**Background**
Builders of column-and-boom welding cells for trailer frames, rail bogies and farm machinery need a ceiling-hung, hollow-wrist, six-axis arc welding robot. It travels with the boom over long workpieces, and carries its own wire. They buy on yearly frame contracts. We are a robot builder with our own machine shop; our deburring drum takes only small pieces, and we cannot grind gear teeth.

**Goals**
- Reach of 2,010 mm from the swivel axis to the wrist centre.
- Payload of 12 kg, centred up to 70 mm in front of the tool face and 60 mm off its axis.
- Speeds from swivel to tool: 210, 210, 220, 435, 435 and 700°/s. The swivel covers ±180°.
- The forearm's front 700 mm passes through an opening 190 mm square.
- Gear play in the tool's rotation moves the contact tip by at most 0.2 mm.
- Welding at 300 A, 60% duty.
- 1,500 robots a year, at a works cost below €15,000 without controller and welding source.

**Constraints**
- Hung mass, with mounting and full spool: 375 kg at most.
- Boom flange: eight M16 bolts from above on a 300 mm circle. The robot's foot must also fit existing stands, with four M16 on a 335 mm square.
- Tool face: eight M4 on a 56 mm circle, 62 mm register, 50 mm bore.
- Wire: 1.2 mm, on 300 mm spools to ISO 544.
- Supply: 200 V three-phase, 2 kW on average; one controller cable on a size 16B socket.
- Mechanical stops back up swivel, shoulder and elbow, and hold at full load and speed. ISO 10218-1 applies.
- Spatter, fume and grinding dust; wrist to IP67.

**Design reasoning**

**What the arm has to carry**

1. *Link lengths.* The shoulder stands 150 mm in front of the swivel axis, the lower arm is 760 mm long, and the wrist lies 1,082 mm ahead of the elbow and 200 mm off it. Stretched out, that is 150 + 760 + √(1,082² + 200²) = 2,010 mm.

2. *Shoulder load.* With estimated masses for lower arm, elbow, upper arm, wrist, payload and feeder, the static torque is 9.81 × (42×0.38 + 35×0.90 + 18×1.49 + 5×1.89 + 12×2.03 + 5×0.65) = about 1,090 N m. The elbow sees about 380 N m in the same way.

3. *No balancer.* A gas spring would relieve the shoulder, but it adds mass, cost and a wearing part. A 1.8 kW motor of 11.5 N m through 120:1 gives 1,170 N m at 85% efficiency, so on estimated masses the axis holds its load alone. The margin is only 80 N m, and the cables on the arm take some of it: 5 kg more at 1.5 m would nearly use it up. The links from the elbow outward are therefore cast in aluminium A356.

**Hanging and turning through a full circle**

4. *A plate between boom and foot.* The boom's 300 mm circle and the foot's 335 mm square cannot share one set of holes. A 25 mm S235 plate has threads for both. The hardest case is a blow on the shoulder's forward buffer: 82 kN × 0.172 m = 14 kN m. With the arm over a corner of the foot, one bolt then takes about 14,000 / (0.335 × √2) = 30 kN, plus its share of weight and inertia, against some 80 kN of preload in an M16.

5. *Cables round the swivel, not through it.* A hollow reducer would let them pass through the middle, but costs more. The motor sits on the axis instead, and two cable loops roll in the ring between the 246 mm pedestal and the 356 mm drum bore. Swivel and shoulder share one reducer size and one pinion, which also serves the cost aim.

6. *A stop that slides.* The turret's dog is 24 mm wide and the stop's nose 32. Fixed, they would cost 56/209 rad, or 15°, of the circle. The stop slides 35 mm each way, so the swivel keeps ±180°.

7. *Buffers that fold.* Rubber would throw the arm back. Mild steel cups fold at an even force and are then renewed. A swivel cup with a 2.5 mm wall would take 50 kN × 26 mm = 1,300 J, only 4% above the estimated 1,245 J. The wall is therefore 2.8 mm. The force grows with its thickness to the power of 1.5, so the cup takes 59 kN × 26 mm = 1,530 J. That is still short: the motor's peak torque adds 1,800 × 26 / 209 = 225 J to the estimate, and its 2.2 kg rotor about 110 J, 1,580 J in all. In bending, the dog's root then sees 59,000 × 9 / 2,880 = 184 MPa, the stop's nose 59,000 × 19 / 2,220 = 505 MPa, and the end wall of its trough 59,000 × 27 / 13,100 = 122 MPa. Ductile iron yields at about 250 MPa and the stop's 42CrMo4, quenched and tempered, at 650; the base's iron breaks at about 200. Shoulder and elbow have their own cups. The shoulder's two look alike outside, and the harder front one would bend the turret's cheek if it stood at the rear. An M5 screw therefore holds the front cup and an M8 the rear one: the M8 doesn't enter the front cup's 5.5 mm hole, and the M5's 8.5 mm head drops through the rear cup's 9 mm hole.

**The links**

8. *Iron up to the elbow.* The base is cast iron, thickened where the swivel's buffers strike; turret and lower arm are ductile iron, to bear the shoulder's blows. The lower arm's shank is about 141 × 60 mm with 8 mm walls. At the core hole and the shoulder's peak torque of 2,500 N m it sees roughly 27 MPa in bending. The forward buffer's 14 kN m raises that to about 150 MPa, still below the iron's yield. Sideways, about 7 of the swivel buffer's 59 kN × 0.209 m = 12 kN m reach the outer core hole, some 200 MPa before its notch counts; the notch must be worked out, and the wall thickened if it yields.

9. *Roll axis with a free middle.* The 400 W roll motor sits beside the axis. Gears of 42 and 98 teeth and a 30:1 strain wave unit with a 58 mm bore give 70:1. An acetal sleeve, 48 mm at its narrowest, keeps the cables off the fast shaft.

**A slim forearm with a hollow wrist**

10. *Wrist motors in the fork.* Motors behind the elbow would need nested tubes round the torch cable, which narrow its passage or widen the barrel. Two 150 W motors lie across the fork's root instead, and toothed belts run down the prongs. The fork is 164 mm wide over its covers, and the forearm about 151 mm high.

11. *Gears after the twist reducer.* A hollow reducer round the tool bore would be simplest. In the roll unit's proportions, a 50 mm bore needs a body of 50 × 124 / 58 = 107 mm, and the wrist's front is only 108 mm wide, which leaves no wall. A flat 50:1 set lies in the wrist's side, followed by a 70:24 spur pair and a 14:40 bevel pair: 49:1 in all. The 50:1 set doesn't divide the play in these meshes, so the spur teeth are ground outside and graded to 0.01 mm, and the bevels are lapped and shimmed to 0.02 mm. Together they give 0.01/12/2.86 + 0.02/40 = 0.8 mrad. The wave generator's loose hexagon adds 48/49 = 1.0 mrad. The contact tip is 85 mm off the axis, so it moves 0.15 mm.

**Drives against their loads**

| Axis | Motor, ratio | Motor speed | Rated torque | Static need |
|---|---|---|---|---|
| Swivel | 1.3 kW, 120 | 4,200 rpm | 800 N m | none when plumb |
| Shoulder | 1.8 kW, 120 | 4,200 rpm | 1,170 N m | 1,090 N m |
| Elbow | 850 W, 120 | 4,400 rpm | 410 N m | 380 N m |
| Roll | 400 W, 70 | 5,075 rpm | 54 N m | 24 N m |
| Bend | 150 W, 80 | 5,800 rpm | 26 N m | 23 N m |
| Twist | 150 W, 49 | 5,720 rpm | 10 N m | 7 N m |

The large motors run to 4,500 rpm, and the small ones to 6,000. The elbow, roll and twist reducers, not the motors, set those axes' ratings.

**Wire, current and signals**

12. The spool stands on the turret and the feeder behind the elbow, so the torch cable runs straight along the roll axis. 300 A at 60% heats like 232 A, or 3.3 A/mm² in the 70 mm² cable. The motor harness goes along the lower arm in a conduit. Four plug pairs in the elbow's side box let the wrist harness be changed alone. The welding bundle hangs in a wide loop behind the turret.

**Making**

- Base, turret and lower arm: sand cast, with draft and 3 mm of stock on the main milled faces.
- Aluminium links and covers: gravity die cast. Permanent moulds pay at 1,500 a year; pressure dies for such large cored pieces would not.
- Edges: many small pieces are tumbled. The large castings get their main edges broken while they are milled.
- Gears: turned and hobbed; the bevels' teeth are milled, and lapped outside. Only the wrist's spur pair needs outside tooth grinding.
- Plates: laser cut, and bent where needed; the boom plate is flame cut. Spool case, lid and cable sleeves: moulded.
- Bought: motors with brakes, reducers, bearings, seals, belts, feeder, shock sensor and spool hub.

**Assembly and service**

1. Fit the swivel reducer, both cable loops and the sliding stop in the open base; lower the turret.
2. Add the swivel motor, shoulder drive, lower arm, elbow reducer, elbow housing and elbow motor.
3. Add the roll unit, its gear cover and motor, then arm tube and fork.
4. Build the wrist on the bench, slide it between the prongs, and push bend reducer and pivot in from outside.
5. Fit and tension the belts, then add torch and feeder.
6. Finish the harnesses, grease the gears and close the covers; add boom plate and spool.

The roll motor comes off with its pinion through its pilot bore. The wrist belts lie under the fork's side covers.

**Check against the brief**

- Reach: met, 2,010 mm.
- Payload: not shown. On estimated masses, shoulder and elbow have only 7% and 8% to spare before the cables are counted; weighed parts and cables must show whether they need stronger drives.
- Speeds: met within the motors' limits. Swivel ±180°: met.
- Opening: met, 164 × 151 mm.
- Play at the contact tip: 0.15 of 0.2 mm by calculation when cold; the play when warm must still be worked out.
- 300 A: to be tested hot; the diffuser's undercut has only 17 mm² of brass.
- Volume: the processes suit 1,500 a year.
- Cost: not costed; quotes must still show less than €15,000. The shared reducer, missing balancer, folding cups and hobbed gears serve it.
- Hung mass: 339 of 375 kg by estimate, under a tenth to spare; to be weighed.
- Boom, stand, tool, spool and controller interfaces, and 200 V supply: met, but 12 mm behind the tool face the wrist bush narrows the 50 mm bore to 46.5 mm; the buyer must be asked whether that will do. The 2 kW average: to be tested.
- Stops: missed at swivel, elbow and the shoulder's rear; met by calculation at the shoulder's front, with 1,640 J against about 1,290 J. Over the boom plate's corners the arm touches the plate at about 156.7°, and at some swivel angles it meets the connector box past about 134°. A lug no wider than the zero pin needs would meet the forward buffer only at 155.5°, 21.5° too late for the box, and a limit in the controller is no mechanical stop. The arm's lug therefore reaches round the hub and meets the buffer at 125°: the cup folds by 20 mm at 172 mm from the axis, or 6.7°, which leaves 134 − 125 − 6.7 = 2.3° in hand. The shoulder's forward range ends at 124°, which the brief leaves free. The swivel's cup needs more length, or a thicker wall with dog, nose and trough worked out again. The elbow's takes 20 kN × 19 mm = 380 J, but the forearm brings 0.5 × 36 × 3.84² = 265 J and the motor's peak torque 1,000 × 19 / 115 = 165 J, besides about 45 J from its rotor and up to about 60 J from the forearm's weight; it must grow, with its wedge and dogs. The shoulder's rear cup is too short: it takes 50 kN × 20 mm = 1,000 J, but the stretched arm brings 0.5 × 144 × 3.67² = 970 J at full load and speed, and the motor's peak torque adds 2,500 × 20 / 280 = 180 J, of which the arm's weight takes back about 75 J. The rotor brings another 130 J. Before release this cup must be made 44 mm long and 2.8 mm thick, for 59 kN × 26 mm = 1,530 J against about 1,240 J, and the turret's cheek worked out for that force. On the same seat it then meets the arm 8/280 rad, or 1.6°, sooner, so the backward range must end at 103° instead of 105°. The model still has the short cup. All buffer forces need a crush test, the swivel's together with stop and base, as the stop's foot also presses the trough's sides at its corners with 59 × 37.5 / 60 = 37 kN.
- ISO 10218-1: assessment still to be done.
- IP67: to be tested. The weak place is the bend pivot, where only the ball bearing's own seals keep water out; a lip seal must be added there.
- Spatter, fume and dust: not shown. The 4 mm gap between drum and turret is open to the cable loops, and needs a seal.

One more weak spot remains. Heavy places in the base, the lower arm's lug, the elbow housing and the fork may hide voids, so the first castings should be X-rayed.

design.py (build123d, millimetres) builds the pieces and their assembly, and ends with product, the parts list, where each made piece names the folder of its shop programs. Part 1 of 5:

FILE: design.py
"""Six-axis hollow-wrist arc welding robot, 2010 mm reach and 12 kg payload, hung from a boom plate."""
import math
from bisect import bisect
from collections import namedtuple
from functools import cache
from itertools import accumulate

from build123d import *


# Each link has X forward, Y to the robot's left and Z away from the base face.
# An outline is a list of circles (x, y, radius) that a band runs round; a negative radius is a hollow.
# A profile is a list of (diameter, place along the axis).


def ring(circle, count, start=0, at=(0, 0)):
    return fan(circle, [start + 360 * k / count for k in range(count)], at)


def fan(circle, angles, at=(0, 0)):
    return [(at[0] + circle / 2 * math.cos(math.radians(a)), at[1] + circle / 2 * math.sin(math.radians(a))) for a in angles]


def grid(xs, ys):
    return [(x, y) for x in xs for y in ys]


def oblong(x0, x1, y0, y1, r):
    return [(x0 + r, y0 + r, r), (x1 - r, y0 + r, r), (x1 - r, y1 - r, r), (x0 + r, y1 - r, r)]


# Axes
CEILING = 1557  # the base face above the lowest point
SHOULDER = (150, 505)
LOWER_ARM, ELBOW_OFFSET, UPPER_ARM, FLANGE_FACE = 760, 200, 1082, 100
TORCH_TURN = 13.5

# Shop practice
DRAFT, STOCK, LEAD_IN, PILOT_PLAY, MILLED_PLAY, PRESS, SHIM = 1.5, 3, 0.5, 0.04, 0.14, 0.045, 0.5
RING_GRIP, SMALL_GRIP, RING_PLAY = 0.02, 0.006, 0.01  # interference of thin-section and of miniature bearings, and the play of a ring that floats
HOBBED, GROUND, LAPPED = 0.06, 0.005, 0.01  # so much thinner than half their pitch are the teeth of a gear
PIN_PLAY, PIN_GRIP, HEX_PLAY, BRAZE_GAP, MARK, EDGE_BREAK = 0.02, 0.012, 0.08, 0.1, 3, 0.35
PITCH = {3: 0.5, 4: 0.7, 5: 0.8, 6: 1, 8: 1.25, 10: 1.5, 12: 1.75, 16: 2, 18: 1, 24: 1.5}
CLEAR = {3: 3.4, 4: 4.5, 5: 5.5, 6: 6.6, 8: 9, 10: 11, 12: 13.5, 16: 18}
HEAD = {3: 5.5, 4: 7, 5: 8.5, 6: 10, 8: 13, 10: 16, 12: 18, 16: 24}
SPOTFACE = {3: 6.5, 4: 8, 5: 10, 6: 11, 8: 14.5, 10: 17.5, 16: 32}
HEX_KEY = {3: 2.5, 4: 3, 5: 4, 6: 5, 8: 6, 10: 8, 12: 10, 16: 14}
THIN_SHEET, SHEET, THICK_SHEET, PLATE, THICK_PLATE = 1.21, 3.04, 4.76, 6.35, 9.53
GASKET = 1  # drawn as cut; its screws squeeze it by a fifth

# Servo motors: the flange lies at z = 0 and the shaft points to +z; stator, brake and encoder end so far behind it.
Motor = namedtuple("Motor", "side stator brake encoder pilot circle screw shaft seat tip key end_screw")
SWIVEL_MOTOR = Motor(130, 122, 160, 185, 110, 145, 8, 22, 7, 45, 6, 6)
SHOULDER_MOTOR = SWIVEL_MOTOR._replace(stator=137, brake=175, encoder=200)
ELBOW_MOTOR = Motor(100, 98, 130, 155, 95, 115, 6, 16, 6, 40, 5, 5)
ROLL_MOTOR = Motor(60, 68, 96, 118, 50, 70, 5, 14, 4, 30, 5, 5)
WRIST_MOTOR = Motor(40, 62, 86, 102, 30, 46, 4, 8, 5, 18.5, 2, 3)

# Cycloidal drives: the carrier's face lies at z = 0, the motor behind it
Cycloid = namedtuple("Cycloid", "motor wall carrier core body flange neck back face end circle screws screw carrier_circle spread module hub seal spigot")
BIG_DRIVE = Cycloid(SHOULDER_MOTOR, 22, 176, 140, 184, 222, 14, 20, 42, 70, 203, 16, 10, 156, 15, 1.25, 36, 52, 110)
SMALL_DRIVE = Cycloid(ELBOW_MOTOR, 20, 126, 100, 132, 162, 14, 16, 34, 58, 147, 12, 8, 109, 20, 1, 28, 40, 80)
PINION_TEETH, CRANK_TEETH, RING_PINS, CRANKS = 18, 54, 40, 3
PINION_WIDTH, PINION_PLAY, SPIGOT, GEAR_ROOM, OUTPUT_SEAL = 13, 0.02, 8, 23, 6

# Overrun buffers: mild steel cups that fold at an even force over two thirds of their depth, and are then renewed
Buffer = namedtuple("Buffer", "d wall length floor screw thread")
SWIVEL_BUFFER = Buffer(25, 2.8, 44, 4, 6, 14)  # 59 kN over 26 mm, 1530 J
SHOULDER_BUFFER = SWIVEL_BUFFER._replace(wall=3.5, length=36, screw=5)  # 82 kN over 20 mm, 1640 J
SHOULDER_REAR_BUFFER = SHOULDER_BUFFER._replace(wall=2.5, screw=8)  # softer, as it stands farther from the axis; the screws keep each cup off the other's seat
ELBOW_BUFFER = Buffer(20, 1.5, 32, 4, 5, 10)  # 20 kN over 19 mm, 380 J

# Boom plate and base
BOOM_PLATE, BOOM_THICK, BOOM_HOLE = oblong(-260, 265, -245, 245, 75), 25, 140
BOOM_BOLTS = ring(300, 8, 22.5)  # M16, from above through the flange of the hollow boom
FOOT, FOOT_THICK, FOOT_ROUND = 375, 22, 394
FOOT_BOLTS = grid((-167.5, 167.5), (-167.5, 167.5))
FOOT_DOWELS = [(170, -128), (170, 128)]  # a round pin, and a diamond pin that is relieved toward it
DRUM, DRUM_BORE, DRUM_TOP, DRUM_FLOOR = 380, 356, 176, 14
SWIVEL_FACE = 228
PEDESTAL, PEDESTAL_BORE, PEDESTAL_ROOF = 246, 224, 122
PEDESTAL_TOP = SWIVEL_FACE - BIG_DRIVE.face
BOX_BACK, BOX_HALF, BOX_TOP, BOX_CREST, BOX_CREST_FRONT = -320, 115, 162, 250, -270
BOX_WALL = 12
PLATE_SCREWS = [*grid((-107, 107), (45, 135)), *grid((-103, 103), (228,))]
PLATE_INSIDE = BOX_BACK - GASKET
SOCKET_AT, SOCKET_SCREWS = (-25, 94), grid((-41, -9), (42.5, 145.5))  # heavy-duty size 16B, 103 x 32
WELD_SOCKET_AT, GAS_UNION_AT, FEEDER_SOCKET_AT, EARTH_AT = (-76, 62), (-76, 100), (-76, 130), (-60, 200)
FRAME_EARTH_AT, CREST_WALL = (-35, 215), BOX_CREST_FRONT - 15
EARTH_FACE, EARTH_WASHER = CREST_WALL - 6, (5.3, 10, 0.6)  # the frame's earth lug lies on a boss that is ground bare, under a serrated washer
BOARD_AT, BOARD_SIZE, BOARD_HOLES, STANDOFF = (54, 94), (80, 100), grid((-35, 35), (-45, 45)), 12
LETTERS = {"swivel": "S", "shoulder": "L", "elbow": "U", "roll": "R", "bend": "B", "twist": "T"}
ENCODER_SOCKETS = grid((-18, 18), (10, -10, -30))
BATTERY_AT, BATTERY, STRAP_SCREWS = (30, 205), (54, 30, 16), (-40, 40)
LOOP_CIRCLE, SADDLE_HEIGHT = 302, 9
BASE_CLIPS, TURRET_CLIPS, WELL_CLIPS = (-140, 140), (-150, 150), [(-112, -50), (-75, 110)]
# The swivel's dog pushes a sliding stop along a trough, until a buffer on it meets the end wall 2 degrees past 180
STOP_X, STOP_AXIS, STOP_TRAVEL, STOP_WIDTH, STOP_HEAD = -248, 168, 35, 37, 32
STOP_UNDER, STOP_TOP, STOP_FOOT, STOP_NOSE = 143, 183, (60, 10), (-200, 164, 177)  # the foot's length and height; the nose's tip, underside and top
TROUGH_END, TROUGH_FLOOR = STOP_HEAD / 2 + SWIVEL_BUFFER.length + STOP_TRAVEL + 0.8, STOP_UNDER - 2
TROUGH = oblong(STOP_X - 21, STOP_X + 21, -TROUGH_END, TROUGH_END, 4)
TROUGH_BUTTRESS = (80, 130)  # from and to; it wraps each end of the trough, and runs down the side of the box
KEEPER_SCREWS = grid((-224,), (-103, 103))
# Each axis has a pin hole or a pair of drilled marks that meet at its zero. They show the motor's turn, and its encoder gives the angle within it
ZERO_PIN, SWIVEL_ZERO, SHOULDER_ZERO = 6, [(-196, 84)], [(20, 144)]
ZERO_MARKS = {"lower arm": [("X", -88, (-70, LOWER_ARM))], "elbow housing": [("X", -96.5, (-45, 0)), ("Z", 279, (284, 0))], "arm tube": [("Z", 74, (326, 0))],
              "fork": [("Z", 46.5, (UPPER_ARM, 42))], "wrist body": [("Z", 47, (0, 31))], "retainer": [("Z", 52.5, (72, 0))], "flange": [("Z", 44, (82, 0))]}

# Turret
RIM_PROFILE = [(0, 180), (452, 180), (451, 191), (444, 195), (404, 198), (400, 205), (384, 207), (376, 213), (372, 286), (364, 290), (0, 290)]
TURRET_RIM, TURRET_UNDER, WELL_FLOOR, DECK, WELL = 180, 231, 253, 290, 346
SWIVEL_DOG, DOG_TIP, RIM_TAPS = oblong(194, 224, -12, 12, 3), 165, ring(424, 6, 30)  # the threads take further dogs that narrow the range
EARS, EARS_UNDER = oblong(60, 165, -128, 128, 5), 274
DRUM_BOSS, DRUM_BOSS_FACE, LUG_SCREW, LUG_FACE = [(150, 260)], -128, [(160, 639)], -66  # screws blank the threads of the shipping bracket
CHEEK_FACE, CHEEK_PLATE, CHEEK_BOSS, CHEEK_RADIUS, SHOULDER_FACE = -95, -75, -46, 125, -55
BUTTRESS, BUTTRESS_FACE = [(-18, 280, 19), (95, 280, 15), (95, 350, 15), (20, 385, 14)], -113  # it ties the cheek to the floor and the harness box
SCOOP_FEET = [(CHEEK_FACE, 142), (-40, 168), (15, 172), (75, 156), (135, 108)]
SCOOP_WALL, SCOOP_SLOPE = 14, [(-62, 655), (135, 286)]
FRONT_WINDOW = oblong(-29, 29, 244, 276, 12)
HARNESS_BOX, HARNESS_FACE, HARNESS_TOP = oblong(-120, 135, 256, 322, 10), -262, 322
HARNESS_SCREWS = grid((-113, 128), (270, 308))
TURRET_GLAND = (95, -226)
FLOOR_SLOT = oblong(-170, -122, -44, 44, 22)
DECK_SCREWS = fan(344, (125, 155, 205))
DECK_GLAND, DECK_GLAND_HEADING = (-146, -20), 185  # an elbow leads the dress pack backward, so that it bends widely over the arm swung back
SPOOL_RIBS = (16, 72)
SPOOL_SCREWS = grid(SPOOL_RIBS, (116, 154))
HARNESS_BEVEL = [(135, 298), (140, 298), (140, HARNESS_TOP), (122, HARNESS_TOP)]
# The shoulder's buffers: the angle of the arm to which each is square, and the place of its end on that arm.
# The arm's back meets the rear one at this angle, and the lug, which reaches ahead, meets the front one at 125: each 1 degree past the range
SHOULDER_STOPS = [(155.5, (45, -111, 172)), (-106, (-77.2, -158, 280))]
FRONT_LUG, REAR_PILLAR = oblong(-13.5, 22, -30, 17, 3), [(-125, -158, 19), (-88, -158, 19)]  # they carry the buffers; the pillar stands in the harness box

# Lower arm: rows of (Z, X from, X to, Y from, Y to, fullness, Y of the widest line)
ARM_ROWS = [(20, -112, 112, -168, -104, 6, -146), (80, -106, 104, -176, -112, 6, -150), (140, -96, 86, -186, -124, 6, -156), (200, -85, 73, -192, -131, 6, -161),
            (300, -75, 66, -195, -135, 6, -165), (450, -72, 66, -193, -135, 6, -164), (540, -72, 68, -187, -130, 6, -158), (610, -75, 72, -174, -116, 6, -145),
            (680, -79, 78, -151, -88, 6, -122), (745, -82, 82, -126, -70, 6, -102)]
ARM_WALL = 8
ARM_HUB, ARM_HUB_FACE, ARM_HEAD, ARM_HEAD_FACE = 238, -172, 178, -130
HEAD_PADS = [*grid([oblong(80, 95, -12, 12, 5)], (-80, -118)), (oblong(-12, 12, 80, 97, 5), -128)]
CORE_HOLES = [(70, 305), (60, 460)]
CONDUIT_PAD, PAD_ROOT, PAD_SPREAD, CONDUIT_Y, CONDUIT = oblong(-59, 59, 300, 444, 8), -172, 4, -226, 30
CAP_SCREWS = grid((-48, 48), (318, 426))
DRESS_FACE, DRESS_SCREWS = -60, grid((-210,), (345, 399))
ARM_TAPS, ARM_BOSSES, ARM_BOSS_FACE = grid((-25, 30), (392,)), grid((-63, 56), (302, 404)), -133  # for the user's fittings
PAD_BLEND = [(-182, 268), (-203, 296), (-203, 448), (-182, 476)]
ELBOW_LUG, ELBOW_LUG_FACE = [(-48, 612, 18), (-10, 612, 18), (-10, 690, 18), (-66, 666, 13)], -88
SHOULDER_LUG, SHOULDER_LUG_FACE = [(-1, 104, 4), (88.1, 68.8, 4), (128.7, 137.7, 4), (41, 184, 4), (-1, 184, 4)], -99  # its front face is turned 30.5 degrees ahead of the arm
# A wedge on the elbow's lug carries a buffer on each flank; the housing's two dogs meet them 2 degrees past the range
WEDGE_ANGLE, WEDGE_FLANK, WEDGE_TOP, BUFFER_RADIUS, BUFFER_Y, BUFFER_SETBACK = 250, 19, -63, 115, -75, 23

# Elbow housing
ELBOW_FACE = -28
LOBE = [(0, 0, 98), (258, 150, 30), (152, 170, 26), (104, 90, -22)]
LOBE_SIDES, MOTOR_POCKET, GREASE_VENT = (-60, 48), 152, (155, 68)
NECK_BULGE, VENT_FACE, TOP_PADS, TOP_PAD_FACE = 57, 65, (165, 238), 288
NECK_ROOM = [(100, -20, 6), (252, 148, 23), (160, 158, 20), (104, 90, -31), (96, 48, 8), (0, 0, -93)]
ELBOW_DOGS, DOG_FACE = [(1, oblong(102, 127, 0, 40, 4)), (65, oblong(102, 127, -32, 0, 4))], -85  # the angle of the face, and the outline
DOG_ROOT = oblong(85, 120, -32, 0, 4)  # it ties the rear dog to the lobe
ELBOW_DOWELS, ELBOW_WASHER, ELBOW_SCREWS_SUNK = ring(SMALL_DRIVE.carrier_circle, 2, 33), (8.4, 16, 1.6), 8.5  # the pilot centres, and diamond pins take the torque
ROLL_INLET, ROLL_INLET_FACE = (240, ELBOW_OFFSET), 84  # grease for the spur gears goes in here, with the plug in the neck out as the vent
BARREL, BARREL_BORE, BARREL_BACK, BARREL_FRONT = 158, 124, 122, 292
ROLL_TEETH, ROLL_PINION_TEETH, ROLL_ANGLE = 98, 42, -55  # the pinion passes the motor's pilot bore
ROLL_MOTOR_AT = fan(ROLL_TEETH + ROLL_PINION_TEETH, (ROLL_ANGLE,))[0]
ROLL_COVER_FACE, ROLL_COVER_SCREWS, ROLL_COVER_DOWELS = 102, fan(142, (0, 62, 125, 188, 250)), fan(142, (30, 220))
ROLL_COVER_CLIP, SIDE_CLIP, SIDE_CLIP_SEAT = fan(140, (90,)), [(166, -140)], 267.5
SIDE_BOX, SIDE_BOX_FACE, SIDE_COVER_TOP = oblong(130, 272, 122, 272, 24), -164, -209
SIDE_RIM = SIDE_BOX_FACE - GASKET
SIDE_SCREWS = grid((137.5, 264.5), (160, 232))
SPOUT_ANGLE, SPOUT_END, SPOUT_Y = 42, 165, -187
SPOUT_THREAD, SPOUT_BORE = 12, (23.5, 48)  # the spout is cast solid, and drilled through to the room
ELBOW_GLANDS = [(-126, 235), (-122, 199)]
FEEDER_PAD, FEEDER_SCREWS = 102, grid((-50, -22), (-10, 25))

# Upper arm, along X from the elbow axis
ROLL_CASE_SCREWS, ROLL_CASE_FRONT, ROLL_INPUT, ROLL_INPUT_SCREWS = ring(148, 12, 15), 308, 262, ring(76, 6)
# The reducer's input bearing, a 6817, locates wave generator and shaft both ways: a circlip holds its outer ring on the case's shoulder, and the shaft's flange its inner ring
INPUT_BEARING, INPUT_CIRCLIP = (85, 110, 13), (103, 114, 4)
INPUT_SHOULDER = ROLL_INPUT + INPUT_BEARING[2]
ROLL_GEAR, ROLL_BEARING, ROLL_SEAL = (126, 138), (65, 85, 10), (64.9, 80, 8)  # bearing 6813, and seals 65 x 80 on h11 tracks
TUBE_BACK, TUBE_FRONT, TUBE_FLANGE, TUBE_FLANGE_THICK, TUBE_PILOT, TUBE_FLAT = 320, 700, 148, 12, 100, 58
TUBE_ROWS = [(326, -70, 70, -71, 70, 2, 0), (380, -58, 58, -65, 60, 2.1, 0), (450, -50, 50, -55, 56, 2.5, 0), (540, -50, 50, -54, 56, 2.5, 0),
             (635, -50, 50, -54, 56, 2.5, 0), (665, -58, 58, -61, 61, 2.2, 0), (694, -70, 70, -71, 71, 2, 0)]
TUBE_SCREWS = fan(128, [a + b for a in (45, 135, 225, 315) for b in (-10, 0, 10)])
TUBE_DOWEL = fan(128, (90,))  # a diamond pin beside the close pilot at the root, and a round one at the fork
TUBE_PAD, TUBE_PAD_HALF, TUBE_PAD_FACE = (400, 670), 28, -54
TUBE_COVER_SCREWS, TUBE_COVER_THICK = grid(range(410, 661, 50), (-22.5, 22.5)), 1.9
TUBE_HAND_HOLE, TUBE_HAND_HOLES = 28, grid((435, 635), (0,))  # the wrist's cables are led through the tube from here
TUBE_GUSSET = [(TUBE_BACK, -40), (TUBE_BACK, -73), (350, -73), (460, -52), (460, -40)]
SLEEVE, SLEEVE_BORE, SLEEVE_EAR, SLEEVE_SCREWS = 56, 48, 3, ring(67, 2, 90)
ROLL_SLEEVE, FORK_SLEEVE = (94, 326, 323), (660, 857, 694)  # from, to, and the back of the ears
SLEEVE_SEAT, SLEEVE_GROOVES, SLEEVE_O_RING = (847, FORK_SLEEVE[1]), [(59, x, x + 3) for x in (850.5, 703)], (55, 2)  # O-rings in the fork's front wall and flange shut the motor room
FORK = [(725, -26, 10), (900, -430, -400), (UPPER_ARM, 0, 48), (880, -323, 400), (725, 67, 10)]
FORK_WINDOW = [(892, 0, 36), (985, -37, 20), (1160, -37, 20), (1160, 37, 20), (985, 37, 20)]
FORK_SIDE, FORK_INSIDE, FORK_BOSS, MOTOR_SEAT, COVER_TOP = 66, 57, 36.5, 56, 82
FORK_PAD = oblong(702, 714, 45, 76, 4)
PRONG_FACED, PRONG_STOCK = 996, 1.5  # the prongs are milled inside where the wrist swings
FORK_ROOM, FORK_ROOM_HALF, HAND_HOLE = oblong(722, 848, -24, 71, 6), 48, oblong(734, 844, -16, 22, 8)
PULLEY_TEETH, PULLEY, PULLEY_SEAT, BELT_WIDTH, BELT_PITCH = 20, 30.7, 61, 6, 5  # HTD 5M
BELTS, MOTOR_HEIGHT = {1: 645, -1: 730}, 49  # pitch lengths; each belt is taut with its motor in the middle of the slots
WRIST_MOTORS = {way: (round(UPPER_ARM - math.sqrt(((length - PULLEY_TEETH * BELT_PITCH) / 2) ** 2 - MOTOR_HEIGHT ** 2), 1), MOTOR_HEIGHT) for way, length in BELTS.items()}
MOTOR_PLATE, MOTOR_PLATE_SCREWS = oblong(-37, 37, -21, 21, 6), (-29, 29)
PLATE_POCKET = 16  # beyond the motor's opening
FORK_WIRE_HOLES = [(-39, 0), (39, 0)]
GROMMET_BORES = {4: (0, -2.4), 3: (0, 2.4)}  # they grip a motor's power cable and its encoder cable
COVER_SCREWS = [(724, -26), (850, -25), (935, -26), (1015, -32), *fan(85.4, (-50, 15), (UPPER_ARM, 0)), (1045, 49.5), (955, 64), (868, 69), (724, 67)]
COVER_WALL, COVER_RELIEF = 3.5, (16, 1.5)  # the reliefs clear the pulleys' screws

# Wrist, from the wrist centre
WRIST_SIDE = [(0, 0, 47), (62, -46, 6), (62, 46, 6)]
WRIST_GEAR_FACE, WRIST_GEAR_FLOOR, WRIST_WINDOW, WRIST_CHEEK, WRIST_BACK, WRIST_FRONT = -48, -31.5, (-21, 27), 35, 50, 68
WRIST_COVER_TOP = -56
WRIST_COVER_SCREWS, WRIST_DOWELS = [*fan(83, (90, 150, 210, 270)), (44, 36), (44, -36)], [(22, 40), (22, -40)]
RETAINER = [(way * y, way * z, r) for way in (1, -1) for y, z, r in ((44, -47, 5.5), (14, 0, 40), (44, 47, 5.5))]
RETAINER_BACK = WRIST_FRONT + 0.1  # it clamps the bearing's outer ring, and sealant fills this gap
RETAINER_FRONT, RETAINER_SCREWS = 76, grid((-42, 42), (-42, 42))
BEND_CASE_SEAT, BEND_CASE_SCREWS, BEND_OUTPUT_SCREWS, BEND_PILOT = 50, ring(69, 8, 22.5), ring(45, 6), 34
TWIST_CASE_SCREWS, TWIST_WHEEL_SCREWS, TWIST_GEARS = ring(54, 8, 22.5), ring(19.5, 8), (-42, -47.5)
TWIST_SET, TWIST_FLOOR, TWIST_SPLINE, TWIST_CUP = 60, -28.5, -33.5, -41  # flat strain wave set of size 17, 60 x 12.5
TWIST_DOWELS = ring(54, 2, 90)
WHEEL_BEARING, WHEEL_SEAT, WHEEL_GRIP = (50, 62, 6), (-41.5, -35.5), 0.03  # 6710
THRUST_WASHER, THRUST_GROOVE, THRUST_SEAT = (38, 62, 1.5), (36.8, 62.2), -49.1  # it keeps the twist wheel and its bearing on their shoulder
PINION_BEARING, HEEL_BEARING = (5, 16, 5), (6, 19, 6)  # 625 and 626
WRIST_INLET, WRIST_VENT = (-15, 0), (61, 0)  # grease goes in at the wave generator, and out past the bevel ring
TWIST_WHEEL_TEETH, TWIST_PINION_TEETH = 70, 24
BEVEL_AT = ((TWIST_WHEEL_TEETH + TWIST_PINION_TEETH) / 2, 0)
BEVEL_MODULE, BEVEL_PINION_TEETH, BEVEL_RING_TEETH, BEVEL_FACE = 2, 14, 40, 7
CROSS_ROLLER, CROSS_ROLLER_AT, BEVEL_SCREWS = (70, 86, 8), 65, ring(57.5, 6)
PIVOT_SEAT, PIVOT_SCREWS = -62, ring(46, 4, 45)
WRIST_BORE, FLANGE, FLANGE_PILOT, FLANGE_SCREWS = 50, 88, 62, ring(56, 8, 22.5)
FLANGE_DOWEL, BORE_GROOVE = fan(56, (90,)), (82.5, 85.15)
BUSH_SEAT, BUSH_GRIP = 56.5, 0.09  # the wrist bush is pressed in until its collar lies on a milled face

# Torch
ADAPTER_FRONT, SENSOR_FRONT, CONE_NECK, CONE_FRONT = 112, 131, 185, 206
SENSOR_SCREWS, CONE_SCREWS, CONE_HOLE = ring(74, 3, 35), ring(70, 3, 95), fan(70, (267,))
SENSOR_DOWEL, CONE_DOWEL = fan(74, (0,)), fan(64, (180,))
NECK, NECK_WALL, NECK_START, NECK_CORNER, NECK_RADIUS, NECK_ANGLE, NECK_END = 15.875, 1.5, 189, 413, 65, 45, 64
# The current runs in a copper core; a glass sleeve and a ceramic washer keep it from the neck, the nut and the nozzle holder
CORE, CORE_WALL, CORE_START, CORE_END, CORE_THREAD, NECK_SLEEVE, NECK_WASHER = 11.112, 2.1, 166.5, 84, 13, (11.2, 12.8), (13, 18, 2)
TORCH_BORE, NECK_GROOVE, NECK_PIN_AT, NUT_THREAD, NUT_FLATS = 22.5, (168.5, 170.65), [(193.5, 0)], (198.5, 207), (19, 212)
CORE_LEAD, CORE_LEAD_ANGLE = 1.5, 20  # lead-in for the O-ring, ISO 3601-2
HOLDER_HOLES = grid((0,), (54, 61))

# Spool case and dress pack
SPOOL_AT, SPOOL_TILT, SPOOL_BACK, CASE_RADIUS, CASE_DEPTH, LID_DEPTH, CASE_WALL = (85, 455), 20, 252, 165, 100, 66, 3
HINGE_AT, HINGE_SCREWS, CASE_SCREWS = 183, (-50, 50), [(0, -62), (0, 62)]
SPOOL_SIDES, DRIVE_PIN = (-12.2, 90.8), [(44.5, 0)]  # ISO 544 spool, 300 x 103 with a bore of 50.5
DRESS, DRESS_Y, DRESS_CLAMPS, CLAMP_SIZE, CLAMP_SCREWS = 36, -294, (232, 457), (56, 70, 24), grid((-22.5, 22.5), (-26, 0, 26))
FEEDER, FEEDER_SIDES, FEEDER_FEET = (-245, -62, 287), (-34, 92), grid((-225, -125), (-15, 60))
FEEDER_SEAM, FEEDER_SOCKETS = 22, {"current": (5, 256), "gas": (38, 256), "control": (68, 256)}

AXES = {"X": (Plane.YZ, 1), "Y": (Plane.XZ, -1), "Z": (Plane.XY, 1)}
CUT, CENTRE = Mode.SUBTRACT, ((0, 0),)


# ---------------------------------------------------------------- Features

def plane(axis, t):
    base, sign = AXES[axis]
    return base.offset(sign * t)


def point(axis, t, at=(0, 0)):
    return plane(axis, t).from_local_coords(Vector(*at))


def seats(axis, t, points=CENTRE, way=1):
    """Places on a face, with their z along the axis or against it."""
    return [Location(Plane(point(axis, t, at), x_dir=AXES[axis][0].x_dir, z_dir=point(axis, way))) for at in points]


def on(frame, axis, t, points=CENTRE, way=1):
    return [frame * seat for seat in seats(axis, t, points, way)]


def shifted(points, by):
    return [(p[0] + by[0], p[1] + by[1], *p[2:]) for p in points]


def outline(circles, grow=0):
    """The face inside a band that runs anticlockwise round the circles."""
    if len(circles) == 1:
        return Face(Wire.make_circle(circles[0][2] + grow, Plane((*circles[0][:2], 0))))
    circles, lines, edges = [(Vector(x, y), r + grow) for x, y, r in circles], [], []
    for (a, ra), (b, rb) in zip(circles, circles[1:] + circles[:1]):
        way, lean = (b - a).normalized(), (ra - rb) / (b - a).length
        normal = way * lean + Vector(way.Y, -way.X) * math.sqrt(1 - lean ** 2)
        lines.append((a + normal * ra, b + normal * rb))
    for (p, q), (r, _) in zip(lines, lines[1:] + lines[:1]):
        edges += [Edge.make_line(p, q), Edge.make_tangent_arc(q, (q - p).normalized(), r)]
    return Face(Wire(edges))


def polygon(points):
    return Face(Wire.make_polygon(points))


def slab(axis, sketch, a, b, taper=0, edge=0):
    """A sketch or outline extruded from a to b, with draft and a rounded far edge."""
    sketch = outline(sketch) if isinstance(sketch, list) else sketch
    way = point(axis, math.copysign(1, b - a))
    face = (plane(axis, a) * sketch).face()
    with BuildPart() as block:
        extrude(face, abs(b - a), dir=way)
        if taper:
            draft(block.faces().sort_by(Axis((0, 0, 0), way))[1:-1], Plane(point(axis, a), z_dir=way), taper)
        if edge:
            fillet(block.faces().sort_by(Axis((0, 0, 0), way))[-1].edges(), edge)
    return block.part


def revolved(axis, profile, at=(0, 0)):
    section = polygon([point(axis, t, (at[0] + d / 2, at[1])) for d, t in profile])
    return Solid.revolve(section, 360, Axis(point(axis, 0, at), point(axis, 1)))


def turned(axis, profile, points=CENTRE, mode=Mode.ADD):
    add([revolved(axis, profile, at) for at in points], mode=mode)


def rod(axis, d, a, b, points=CENTRE, mode=Mode.ADD, taper=0):
    turned(axis, [(0, a), (d, a), (d - 2 * abs(b - a) * math.tan(math.radians(taper)), b), (0, b)], points, mode)


def hole(axis, d, a, b, points=CENTRE):
    rod(axis, d, a, b, points, CUT)


def bore(axis, d, a, b, points=CENTRE):
    """A seat with a lead-in at its mouth a."""
    lead = math.copysign(LEAD_IN, b - a)
    turned(axis, [(0, a), (d + 2 * LEAD_IN, a), (d, a + lead), (d, b), (0, b)], points, CUT)


def blind_thread(m, a, b):
    """A thread from a to b, with the tap drill's hole and point beyond it."""
    way, core = math.copysign(1, b - a), round(m - PITCH[m] + 0.01, 1)
    floor = b + way * 2 * PITCH[m]
    return [(0, a), (m, a), (m, b), (core, b), (core, floor), (0, floor + way * 0.3 * core)]


def tapped(axis, m, a, b, points=CENTRE):
    turned(axis, blind_thread(m, a, b), points, CUT)


def tapped_seats(m, depth, places):
    add([at * revolved("Z", blind_thread(m, 0, -depth)) for at in places], mode=CUT)


def above(seat):
    """The room over a slanted seat."""
    return seat * slab("Z", Face.make_rect(150, 150), 0, 60)


def reamed(axis, d, a, b, points):
    """A blind dowel hole, with the drill's hole and point beyond it."""
    way, core = math.copysign(1, b - a), d - 0.2
    turned(axis, [(0, a), (d, a), (d, b), (core, b), (core, b + way / 2), (0, b + way * (0.5 + 0.3 * core))], points, CUT)


def zero_marks(piece):
    for axis, t, at in ZERO_MARKS[piece]:
        out = math.copysign(1, t)
        turned(axis, [(0, t + out), (MARK, t + out), (MARK, t - out), (0, t - out * (1 + 0.3 * MARK))], [at], CUT)


def countersunk(axis, m, a, b, points):
    top = 2.24 * m + 0.2
    turned(axis, [(0, a), (top, a), (CLEAR[m], a + math.copysign((top - CLEAR[m]) / 2, b - a)), (CLEAR[m], b), (0, b)], points, CUT)


def faced(axis, t, way):
    """Takes off the stock that lies beyond t."""
    add(slab(axis, Face.make_rect(3000, 3000), t, t + way * 50), mode=CUT)


def keyway(shaft, key, a, b):
    add(slab("Z", polygon([(0, -key / 2), (key_top(shaft, key), -key / 2), (key_top(shaft, key), key / 2), (0, key / 2)]), a, b), mode=CUT)


def key_top(shaft, key):
    return shaft / 2 + {2: 1, 5: 2.3, 6: 2.8}[key]  # DIN 6885


def flank(module, teeth, backlash, tip=1.0, root=1.25):
    """Radius and half angle of an involute tooth of 20 degrees, from root to tip."""
    pitch, angle = module * teeth / 2, math.radians(20)
    base, low, high = pitch * math.cos(angle), pitch - root * module, pitch + tip * module
    half = (math.pi * module / 2 - backlash) / (2 * pitch) + math.tan(angle) - angle
    first, last = (math.sqrt(max((r / base) ** 2 - 1, 0)) for r in (low, high))
    rolls = [first + (last - first) * k / 4 for k in range(5)]
    return [(low, half)] * (low < base) + [(base * math.hypot(1, t), half - t + math.atan(t)) for t in rolls]


def gear(module, teeth, backlash=HOBBED):
    side, edges = flank(module, teeth, backlash), []
    polar = lambda r, a: Vector(r * math.cos(a), r * math.sin(a))
    for k in range(teeth):
        middle = 2 * math.pi * k / teeth
        up, down = ([polar(r, middle + way * a) for r, a in side] for way in (-1, 1))
        edges += [Edge.make_three_point_arc(*up[-5::2]), Edge.make_line(up[-1], down[-1]), Edge.make_three_point_arc(*down[-5::2]),
                  Edge.make_line(down[0], polar(side[0][0], middle + 2 * math.pi / teeth - side[0][1]))]
        edges += [Edge.make_line(*up[:2]), Edge.make_line(*down[:2])] if len(side) > 5 else []
    return Face(Wire.combine(edges)[0])


def section(x, y0, y1, z0, z1, n, mid):
    """The outline across X at x: y0 to y1 wide at height mid, z0 to z1 high; n is 2 for an ellipse and 6 for nearly square."""
    y, half, edges = (y0 + y1) / 2, (y1 - y0) / 2, []
    for high in (z1 - mid, z0 - mid):
        lean = math.tan(math.radians(2 * DRAFT)) * abs(high) * min(n - 2, 1)
        turns = [k * math.pi / 400 for k in range(401)]
        rise = [abs(math.sin(t)) ** (2 / n) if 0 < k < 400 else 0 for k, t in enumerate(turns)]
        fine = [Vector(x, y + (half - lean * r) * math.copysign(abs(math.cos(t)) ** (2 / n), math.cos(t)), mid + high * r) for t, r in zip(turns, rise)]
        run = [0, *accumulate((b - a).length for a, b in zip(fine, fine[1:]))]
        spots = [(bisect(run, s := run[-1] * k / 12) - 1, s) for k in range(1, 12)]
        points = [fine[0], *(fine[i] + (fine[i + 1] - fine[i]) * ((s - run[i]) / (run[i + 1] - run[i])) for i, s in spots), fine[-1]]
        ways = [Vector(0, -lean, way * high).normalized() * (run[-1] / 12) for way in (1, -1)]
        edges.append(Edge.make_spline(points, ways, parameters=list(range(13)), scale=False))
    return Wire(edges)


def lofted(rows, at=Plane.XY, count=16):
    """A smooth solid through the rows, lofted at even steps so that it doesn't bulge."""
    rates = [[(v - u) / (b[0] - a[0]) for u, v in zip(a, b)] for a, b in zip(rows, rows[1:])]
    slopes = [rates[0], *([2 * p * q / (p + q) if p * q > 0 else 0 for p, q in zip(a, b)] for a, b in zip(rates, rates[1:])), rates[-1]]
    wires = []
    for i in range(count):
        x = rows[0][0] + (rows[-1][0] - rows[0][0]) * i / (count - 1)
        k = min(bisect([r[0] for r in rows], x), len(rows) - 1) - 1
        h = rows[k + 1][0] - rows[k][0]
        t = (x - rows[k][0]) / h
        row = [(1 + 2 * t) * (1 - t) ** 2 * a + t * (1 - t) ** 2 * h * p + t * t * (3 - 2 * t) * b + t * t * (t - 1) * h * q
               for a, b, p, q in zip(rows[k], rows[k + 1], slopes[k], slopes[k + 1])]
        wires.append(at * section(*row))
    return Solid.make_loft(wires)


def inset(rows, wall):
    return [(x, y0 + wall, y1 - wall, z0 + wall, z1 - wall, n, mid) for x, y0, y1, z0, z1, n, mid in rows]


def carrier_screws(drive, at=(0, 0)):
    return fan(drive.carrier_circle, [a + b * drive.spread for a in (0, 90, 180, 270) for b in (-1, 0, 1)], at)


def case_screws(drive, at=(0, 0)):
    return ring(drive.circle, drive.screws, 180 / drive.screws, at)


def motor_screws(motor, at=(0, 0), turn=0):
    return ring(motor.circle, 4, 45 + turn, at)


def motor_bolts(motor):
    """The swivel motor has three: its fourth corner lies under the cheek."""
    return motor_screws(motor)[:3 if motor is SWIVEL_MOTOR else 4]


def grease_ports(drive, at=(0, 0)):
    return ring(drive.core - 30, 2, 90, at)


# ---------------------------------------------------------------- Base

def make_boom_plate():
    with BuildPart() as plate:
        add(slab("Z", BOOM_PLATE, -BOOM_THICK, 0))
        hole("Z", 16, -BOOM_THICK, 0, FOOT_BOLTS + BOOM_BOLTS)
        hole("Z", 11.98, -BOOM_THICK, 0, FOOT_DOWELS)
        hole("Z", BOOM_HOLE, -BOOM_THICK, 0)  # hand hole from the boom to the swivel's grease plugs
    return plate.part


@cache
def base_outer():
    with BuildPart() as base:
        add(slab("Z", oblong(-FOOT / 2, FOOT / 2, -FOOT / 2, FOOT / 2, 14), FOOT_THICK, -STOCK, DRAFT))
        rod("Z", FOOT_ROUND, FOOT_THICK, -STOCK, taper=DRAFT)
        turned("Z", [(0, FOOT_THICK), (DRUM + 10, FOOT_THICK), (DRUM + 3, FOOT_THICK + 2), (DRUM + 1, FOOT_THICK + 6), (DRUM - 5, DRUM_TOP), (0, DRUM_TOP)])
        add(slab("Z", oblong(BOX_BACK - 6, -100, -BOX_HALF, BOX_HALF, 5), FOOT_THICK, BOX_TOP, 1.1))
        add(slab("Z", oblong(BOX_BACK - 6, BOX_CREST_FRONT, -BOX_HALF, BOX_HALF, 5), FOOT_THICK, BOX_CREST, 1.1))
        for way in (1, -1):  # the end walls of the stop's trough
            add(slab("Z", oblong(BOX_CREST_FRONT - 15, -210, *sorted(way * y for y in TROUGH_BUTTRESS), 5), FOOT_THICK, STOP_TOP, 1.1))
        add(slab("Z", TROUGH, STOP_TOP, TROUGH_FLOOR, DRAFT, 2), mode=CUT)
        rod("Z", PEDESTAL, DRUM_TOP, PEDESTAL_TOP + STOCK)
        split(bisect_by=plane("X", BOX_BACK))
    return base.part


@cache
def base_room():
    """The ring in which the harness loops, and the connector box"""
    with BuildPart() as room:
        turned("Z", [(PEDESTAL + 6, DRUM_FLOOR), (DRUM_BORE + 4, DRUM_FLOOR), (DRUM_BORE, DRUM_TOP), (PEDESTAL, DRUM_TOP)])
        fillet(room.edges().group_by(Axis.Z)[0], 5)
        add(slab("X", oblong(-100, 100, FOOT_THICK + BOX_WALL, BOX_TOP - BOX_WALL, 10), BOX_BACK - 10, -135))
        add(slab("X", oblong(-96, 96, 100, BOX_CREST - BOX_WALL, 10), BOX_BACK - 10, CREST_WALL))
        add(slab("Y", oblong(CREST_WALL, -213, TROUGH_FLOOR - 10, STOP_TOP, 18), -BOX_HALF, BOX_HALF), mode=CUT)  # round the trough
        rod("X", 24, CREST_WALL, EARTH_FACE - 0.4, [FRAME_EARTH_AT], CUT, 5)
    return room.part


@cache
def base_casting():
    with BuildPart() as base:
        add(base_outer())
        add(base_room(), mode=CUT)
        add(slab("Z", [(0, 0, PEDESTAL_BORE / 2 + 3)], -STOCK, PEDESTAL_ROOF - 1, 1.1, 3), mode=CUT)
        add(slab("Z", [(0, 0, BIG_DRIVE.body / 2 - STOCK)], PEDESTAL_TOP + STOCK, SWIVEL_FACE - BIG_DRIVE.end - GEAR_ROOM, DRAFT, 4), mode=CUT)
    return base.part


def make_base():
    with BuildPart() as base:
        add(base_casting())
        faced("Z", 0, -1)
        hole("Z", PEDESTAL + 10, PEDESTAL_TOP, PEDESTAL_TOP + 10)
        bore("Z", BIG_DRIVE.body, PEDESTAL_TOP, SWIVEL_FACE - BIG_DRIVE.end - 2)
        hole("Z", CLEAR[10], PEDESTAL_ROOF - 5, PEDESTAL_TOP, case_screws(BIG_DRIVE))
        hole("Z", SPOTFACE[10], PEDESTAL_ROOF - 10, PEDESTAL_ROOF, case_screws(BIG_DRIVE))
        hole("Z", 10, PEDESTAL_ROOF - 5, PEDESTAL_ROOF + 20, grease_ports(BIG_DRIVE))
        hole("Z", CLEAR[16], 0, FOOT_THICK, FOOT_BOLTS)
        hole("Z", SPOTFACE[16], FOOT_THICK - 1, FOOT_THICK + 1, FOOT_BOLTS)
        hole("Z", 12, 0, FOOT_THICK, FOOT_DOWELS)
        tapped("X", 5, BOX_BACK, BOX_BACK + 11, PLATE_SCREWS)
        hole("X", SPOTFACE[16], EARTH_FACE - 3, EARTH_FACE, [FRAME_EARTH_AT])
        tapped("X", 5, EARTH_FACE, EARTH_FACE + 11, [FRAME_EARTH_AT])
        hole("Z", 6, 0, DRUM_FLOOR, clip_screws(BASE_CLIPS))
        tapped("Z", 6, STOP_TOP, STOP_TOP - 11, KEEPER_SCREWS)
        reamed("Z", ZERO_PIN, BOX_TOP, BOX_TOP - 7, SWIVEL_ZERO)
    return base.part


def make_swivel_stop():
    """Its foot runs in the trough, and takes the moment between the dog on its nose and the buffer on its head."""
    back, front, (tip, low, high), (length, height) = STOP_X - STOP_WIDTH / 2, STOP_X + STOP_WIDTH / 2, STOP_NOSE, STOP_FOOT
    side = [(back, STOP_UNDER), (front, STOP_UNDER), (front, low), (tip, low), (tip, high), (front, high), (front, STOP_TOP), (back, STOP_TOP)]
    with BuildPart() as stop:
        add(slab("Y", polygon(side), -STOP_HEAD / 2, STOP_HEAD / 2))
        with Locations((STOP_X, 0, STOP_UNDER + height / 2)):
            Box(STOP_WIDTH, length, height)
        hole("Y", SWIVEL_BUFFER.screw, -STOP_HEAD / 2, STOP_HEAD / 2, [(STOP_X, STOP_AXIS)])
    return stop.part


def make_stop_keeper():
    with BuildPart() as keeper:
        add(slab("Z", [(-266, -106, 4), (-219, -106, 4), (0, 0, -230), (-219, 106, 4), (-266, 106, 4)], STOP_TOP, STOP_TOP + THICK_SHEET))
        hole("Z", CLEAR[6], STOP_TOP, STOP_TOP + THICK_SHEET, KEEPER_SCREWS)
    return keeper.part


def buffer_profile(size):
    inside, through = size.d - 2 * size.wall, CLEAR[size.screw]
    return [(through, 0), (size.d, 0), (size.d, size.length - LEAD_IN), (size.d - 2 * LEAD_IN, size.length), (inside, size.length), (inside, size.floor), (through, size.floor)]


def make_swivel_buffer():
    return plain("Z", buffer_profile(SWIVEL_BUFFER))


def make_shoulder_buffer():
    return plain("Z", buffer_profile(SHOULDER_BUFFER))


def make_shoulder_rear_buffer():
    return plain("Z", buffer_profile(SHOULDER_REAR_BUFFER))


def make_elbow_buffer():
    return plain("Z", buffer_profile(ELBOW_BUFFER))


def clip_screws(angles):
    return fan(LOOP_CIRCLE, angles)


# ---------------------------------------------------------------- Turret

def scoop(inward, feet):
    """The cheek's outline, swept across the turret while its foot follows the drum."""
    sides = [[(-22, 270, 20), (foot - 20, 270, 20), (*SHOULDER, CHEEK_RADIUS)] for _, foot in feet]
    return Solid.make_loft([(plane("Y", y) * outline(side, -inward)).outer_wire() for (y, _), side in zip(feet, sides)])


@cache
def turret_cheek():
    (y0, z0), (y1, z1) = SCOOP_SLOPE
    with BuildPart() as hollow:
        add(scoop(SCOOP_WALL, SCOOP_FEET))
        add(slab("Y", polygon([(-100, 200), (92, 200), (92, 450), (-100, 450)]), CHEEK_PLATE, 150))
        add(slab("Z", polygon([(-100, CHEEK_BOSS - 2), (92, CHEEK_BOSS - 2), (135, 20), (92, 150), (-100, 150)]), 450, 700))
        split(bisect_by=plane("Y", CHEEK_PLATE), keep=Keep.BOTTOM)
        hole("Y", 2 * CHEEK_RADIUS - 4, CHEEK_FACE, CHEEK_BOSS, [SHOULDER])
    with BuildPart() as cheek:
        add(scoop(0, SCOOP_FEET))
        add(slab("X", polygon([(y0, z0), (y1, z1), (y1 + 50, z1), (y1 + 50, z0)]), -100, 300), mode=CUT)
        add(hollow.part, mode=CUT)
        split(bisect_by=plane("Z", DECK - 3))
        rod("Y", 196, CHEEK_BOSS, SHOULDER_FACE + BIG_DRIVE.wall + STOCK, [SHOULDER], taper=10)
        add(slab("Y", oblong(150, 190, 615, 660, 6), CHEEK_FACE, LUG_FACE, DRAFT))  # lug of the zero pin
    return cheek.part


def shoulder_seats():
    """The seats of the front and the rear buffer, each square to the face that strikes it."""
    return [Pos(SHOULDER[0], 0, SHOULDER[1]) * Rot(Y=angle) * seats("X", x + way * SHOULDER_BUFFER.length, [(y, z)], -way)[0] for way, (angle, (x, y, z)) in zip((1, -1), SHOULDER_STOPS)]

@cache
def turret_casting():
    front_seat, rear_seat = shoulder_seats()
    with BuildPart() as well:
        add(slab("Z", [(0, 0, WELL / 2)], DECK, WELL_FLOOR, DRAFT, 5))
        add(slab("Y", polygon([(-40, 200), (200, 200), (200, 300), (-40, 300)]), BUTTRESS_FACE - 1, CHEEK_PLATE + 1), mode=CUT)
        add([slab("Z", [(x, SPOOL_SCREWS[0][1], 11), (x, WELL / 2 + 10, 11)], WELL_FLOOR, DECK) for x in SPOOL_RIBS], mode=CUT)
        hole("Z", 22, WELL_FLOOR, DECK, DECK_SCREWS)
    with BuildPart() as turret:
        turned("Z", RIM_PROFILE)
        add(slab("Y", HARNESS_BOX, -112, HARNESS_FACE - STOCK) - slab("Y", polygon(HARNESS_BEVEL), -112, TURRET_GLAND[1] + 26))
        add(front_seat * slab("Z", FRONT_LUG, 0, -50))
        add(slab("Z", outline(REAR_PILLAR, -3), HARNESS_TOP, DECK, DRAFT) & above(rear_seat), mode=CUT)
        add(slab("Z", EARS, DECK, EARS_UNDER, DRAFT))
        add(slab("Z", SWIVEL_DOG, TURRET_RIM, DOG_TIP, DRAFT))
        rod("Y", 26, -90, DRUM_BOSS_FACE, DRUM_BOSS, taper=2)
        add(well.part, mode=CUT)
        add(turret_cheek())
        add(slab("Y", BUTTRESS, CHEEK_FACE, BUTTRESS_FACE, 15))
        add(slab("Z", [(0, 0, DRUM_BORE / 2)], TURRET_RIM, TURRET_UNDER, 2, 5), mode=CUT)
        rod("Z", 184, TURRET_UNDER, SWIVEL_FACE - STOCK, taper=5)
        add(slab("Y", oblong(-106, 121, 265, 313, 8), HARNESS_FACE - 10, -122) - slab("Z", REAR_PILLAR, WELL_FLOOR, HARNESS_TOP), mode=CUT)
        add(slab("Z", oblong(TURRET_GLAND[0] - 24, TURRET_GLAND[0] + 24, -300, TURRET_GLAND[1] + 26, 12), 300, 330), mode=CUT)
        add(slab("X", FRONT_WINDOW, 156, 200), mode=CUT)
        add(slab("Z", FLOOR_SLOT, TURRET_UNDER - 8, WELL_FLOOR + 8), mode=CUT)
        first, middle, last = sorted(at for at in carrier_screws(BIG_DRIVE) if at[1] < CHEEK_PLATE)  # one open relief for three screws and their driver
        add(slab("Z", [(first[0] - 30, first[1], 9), (*last, 9), (last[0], last[1] + 20, 9)], WELL_FLOOR, 600), mode=CUT)
        hole("Z", 18, WELL_FLOOR, 600, [middle])
        turned("Z", [(0, 420), (144, 420), (144, 477), (129, 485), (129, 590), (0, 590)], mode=CUT)  # the swivel motor lifts out here
        hole("Z", 183, SWIVEL_FACE + BIG_DRIVE.wall + STOCK, SWIVEL_FACE + BIG_DRIVE.wall + 14)
        hole("Y", 186, SHOULDER_FACE + BIG_DRIVE.wall + STOCK, 30, [SHOULDER])
        hole("Z", SWIVEL_MOTOR.pilot - 2 * STOCK, 200, 260)
        add(slab("Y", [(*SHOULDER, 114)], CHEEK_FACE, SHOULDER_FACE - STOCK, DRAFT, 3) - slab("Z", polygon([(20, -72), (40, -72), (54, -56), (20, -56)]), 400, 600), mode=CUT)
        hole("Y", SHOULDER_MOTOR.pilot - 2 * STOCK, CHEEK_FACE, 0, [SHOULDER])
    return turret.part


def make_turret():
    swivel_seat, shoulder_seat = SWIVEL_FACE + BIG_DRIVE.wall, SHOULDER_FACE + BIG_DRIVE.wall
    with BuildPart() as turret:
        add(turret_casting())
        hole("Z", 200, SWIVEL_FACE - 10, SWIVEL_FACE)
        hole("Z", 182, swivel_seat, swivel_seat + 12)
        bore("Z", SWIVEL_MOTOR.pilot, SWIVEL_FACE, swivel_seat)
        hole("Z", CLEAR[10], SWIVEL_FACE, swivel_seat, carrier_screws(BIG_DRIVE))
        hole("Z", 8, SWIVEL_FACE, swivel_seat, motor_bolts(SWIVEL_MOTOR))
        hole("Y", 190, SHOULDER_FACE - 10, SHOULDER_FACE, [SHOULDER])
        hole("Y", 182, shoulder_seat, shoulder_seat + 60, [SHOULDER])
        bore("Y", SHOULDER_MOTOR.pilot, SHOULDER_FACE, shoulder_seat, [SHOULDER])
        hole("Y", CLEAR[10], SHOULDER_FACE, shoulder_seat, carrier_screws(BIG_DRIVE, SHOULDER))
        hole("Y", 8, SHOULDER_FACE, shoulder_seat, motor_screws(SHOULDER_MOTOR, SHOULDER))
        faced("Y", HARNESS_FACE, -1)
        tapped("Y", 5, HARNESS_FACE, HARNESS_FACE + 11, HARNESS_SCREWS)
        tapped("Z", 5, DECK, DECK - 11, DECK_SCREWS)
        tapped("Z", 8, DECK, DECK - 18, SPOOL_SCREWS)
        hole("Z", 10, TURRET_RIM, TURRET_RIM + 20, RIM_TAPS)
        hole("Z", ZERO_PIN, TURRET_RIM, TURRET_RIM + 20, SWIVEL_ZERO)
        hole("Y", ZERO_PIN, CHEEK_FACE, -60, shifted(SHOULDER_ZERO, SHOULDER))
        tapped("Y", 8, DRUM_BOSS_FACE, DRUM_BOSS_FACE + 15, DRUM_BOSS)
        tapped("Y", 8, LUG_FACE, LUG_FACE - 15, LUG_SCREW)
        hole("Z", 6, TURRET_UNDER, WELL_FLOOR, clip_screws(TURRET_CLIPS) + WELL_CLIPS)
        for size, seat in zip((SHOULDER_BUFFER, SHOULDER_REAR_BUFFER), shoulder_seats()):
            tapped_seats(size.screw, size.thread, [seat])
    return turret.part


# ---------------------------------------------------------------- Lower arm

ARM_PLANE = Plane((0, 0, 0), x_dir=(0, 0, 1), z_dir=(0, 1, 0))
ARM_ENDS = [(BIG_DRIVE, (0, 0), SHOULDER_FACE, ARM_HUB, ARM_HUB_FACE), (SMALL_DRIVE, (0, LOWER_ARM), ELBOW_FACE, ARM_HEAD, ARM_HEAD_FACE)]


def elbow_seats():
    """The wedge's flanks, which lean by the draft."""
    return [Pos(Z=LOWER_ARM) * Rot(Y=-WEDGE_ANGLE - way * WEDGE_FLANK) * seats("Z", -way * BUFFER_SETBACK, [(BUFFER_RADIUS, BUFFER_Y)], way)[0] * Rot(X=-way * DRAFT) for way in (1, -1)]


@cache
def lower_arm_outer():
    wedge = Pos(Z=LOWER_ARM) * Rot(Y=-WEDGE_ANGLE) * slab("Y", oblong(BUFFER_RADIUS - 15, BUFFER_RADIUS + 19, -30, 30, 4), ELBOW_LUG_FACE - 5, WEDGE_TOP, 2, 2) - [above(at) for at in elbow_seats()]
    with BuildPart() as arm:
        add(lofted(ARM_ROWS, ARM_PLANE))
        for (drive, at, face, d, back), mid in zip(ARM_ENDS, (ARM_ROWS[0][6], ARM_ROWS[-1][6])):
            add(slab("Y", [(*at, d / 2)], mid, face - drive.face + STOCK, DRAFT) + slab("Y", [(*at, d / 2)], mid, back - 1, DRAFT, 6))
        add(slab("Y", outline(CONDUIT_PAD, PAD_SPREAD), PAD_ROOT, CONDUIT_Y - STOCK, DRAFT))
        add(slab("X", polygon(PAD_BLEND), -54, 54))
        add(conduit_channel(-1), mode=CUT)
        rod("Y", 17, -160, ARM_BOSS_FACE, ARM_BOSSES, taper=DRAFT)
        add(slab("Y", ELBOW_LUG, -135, ELBOW_LUG_FACE, 2, 3))  # lug of the elbow stop
        add(wedge)
        add(slab("Y", SHOULDER_LUG, -150, SHOULDER_LUG_FACE, DRAFT, 2))  # lug of the zero pin and the forward stop
        for pad, y in HEAD_PADS:
            add(slab("Y", shifted(pad, (0, LOWER_ARM)), ARM_ROWS[-1][6], y, 3))
        for drive, at, face, d, back in ARM_ENDS:
            add(slab("Y", [(*at, drive.body / 2 - STOCK)], face - drive.face + STOCK, face - drive.end - GEAR_ROOM, DRAFT, 3), mode=CUT)
            add(slab("Y", [(*at, drive.body / 2 - 2)], back - 30, back + 10, 20, 4), mode=CUT)
    return arm.part


@cache
def lower_arm_room():
    with BuildPart() as room:
        add(lofted(inset(ARM_ROWS[1:-1], ARM_WALL), ARM_PLANE, 12))
        for _, at, _, d, _ in ARM_ENDS:
            hole("Y", d + 4, -200, 0, [at])
        rod("Y", 20, ARM_BOSS_FACE, -160, ARM_BOSSES, CUT, 10)
        for d, z in CORE_HOLES:
            rod("Y", d, -160, -100, [(0, z)], taper=DRAFT)
    return room.part


def make_lower_arm():
    with BuildPart() as arm:
        add(lower_arm_outer())
        add(lower_arm_room(), mode=CUT)
        for drive, at, face, d, back in ARM_ENDS:
            seat = face - drive.face
            hole("Y", d + 4, seat, seat + 10, [at])
            bore("Y", drive.body, seat, face - drive.end - PINION_WIDTH - 2, [at])
            hole("Y", CLEAR[drive.screw], back, seat, case_screws(drive, at))
            hole("Y", SPOTFACE[drive.screw], back - 40, back, case_screws(drive, at))
            hole("Y", 10, back, seat, grease_ports(drive, at))
        faced("Y", CONDUIT_Y, -1)
        tapped("Y", 6, CONDUIT_Y, CONDUIT_Y + 12, CAP_SCREWS)
        add(slab("Y", polygon([(-90, 280), (DRESS_FACE, 280), (DRESS_FACE, 465), (-90, 465)]), CONDUIT_Y, -197), mode=CUT)
        tapped("X", 8, DRESS_FACE, DRESS_FACE + 16, DRESS_SCREWS)
        hole("Y", 6, -130, -150, ARM_TAPS)
        tapped("Y", 6, ARM_BOSS_FACE, ARM_BOSS_FACE - 12, ARM_BOSSES)
        tapped_seats(ELBOW_BUFFER.screw, ELBOW_BUFFER.thread, elbow_seats())
        reamed("Y", ZERO_PIN, SHOULDER_LUG_FACE, SHOULDER_LUG_FACE - 10, SHOULDER_ZERO)
        zero_marks("lower arm")
    return arm.part


def conduit_channel(way):
    """Half of the conduit's bed, open toward `way`, with a bell mouth at each end."""
    low, high, r = CONDUIT_PAD[0][1] - 13, CONDUIT_PAD[2][1] + 13, CONDUIT / 2
    bed = [(0, CONDUIT_Y, r), (0, CONDUIT_Y + way * 20, r + 1)]
    return Solid.make_loft([(plane("Z", z) * outline(bed, grow)).outer_wire() for z, grow in ((low, 7), (low + 25, 0), (high - 25, 0), (high, 7))], ruled=True)
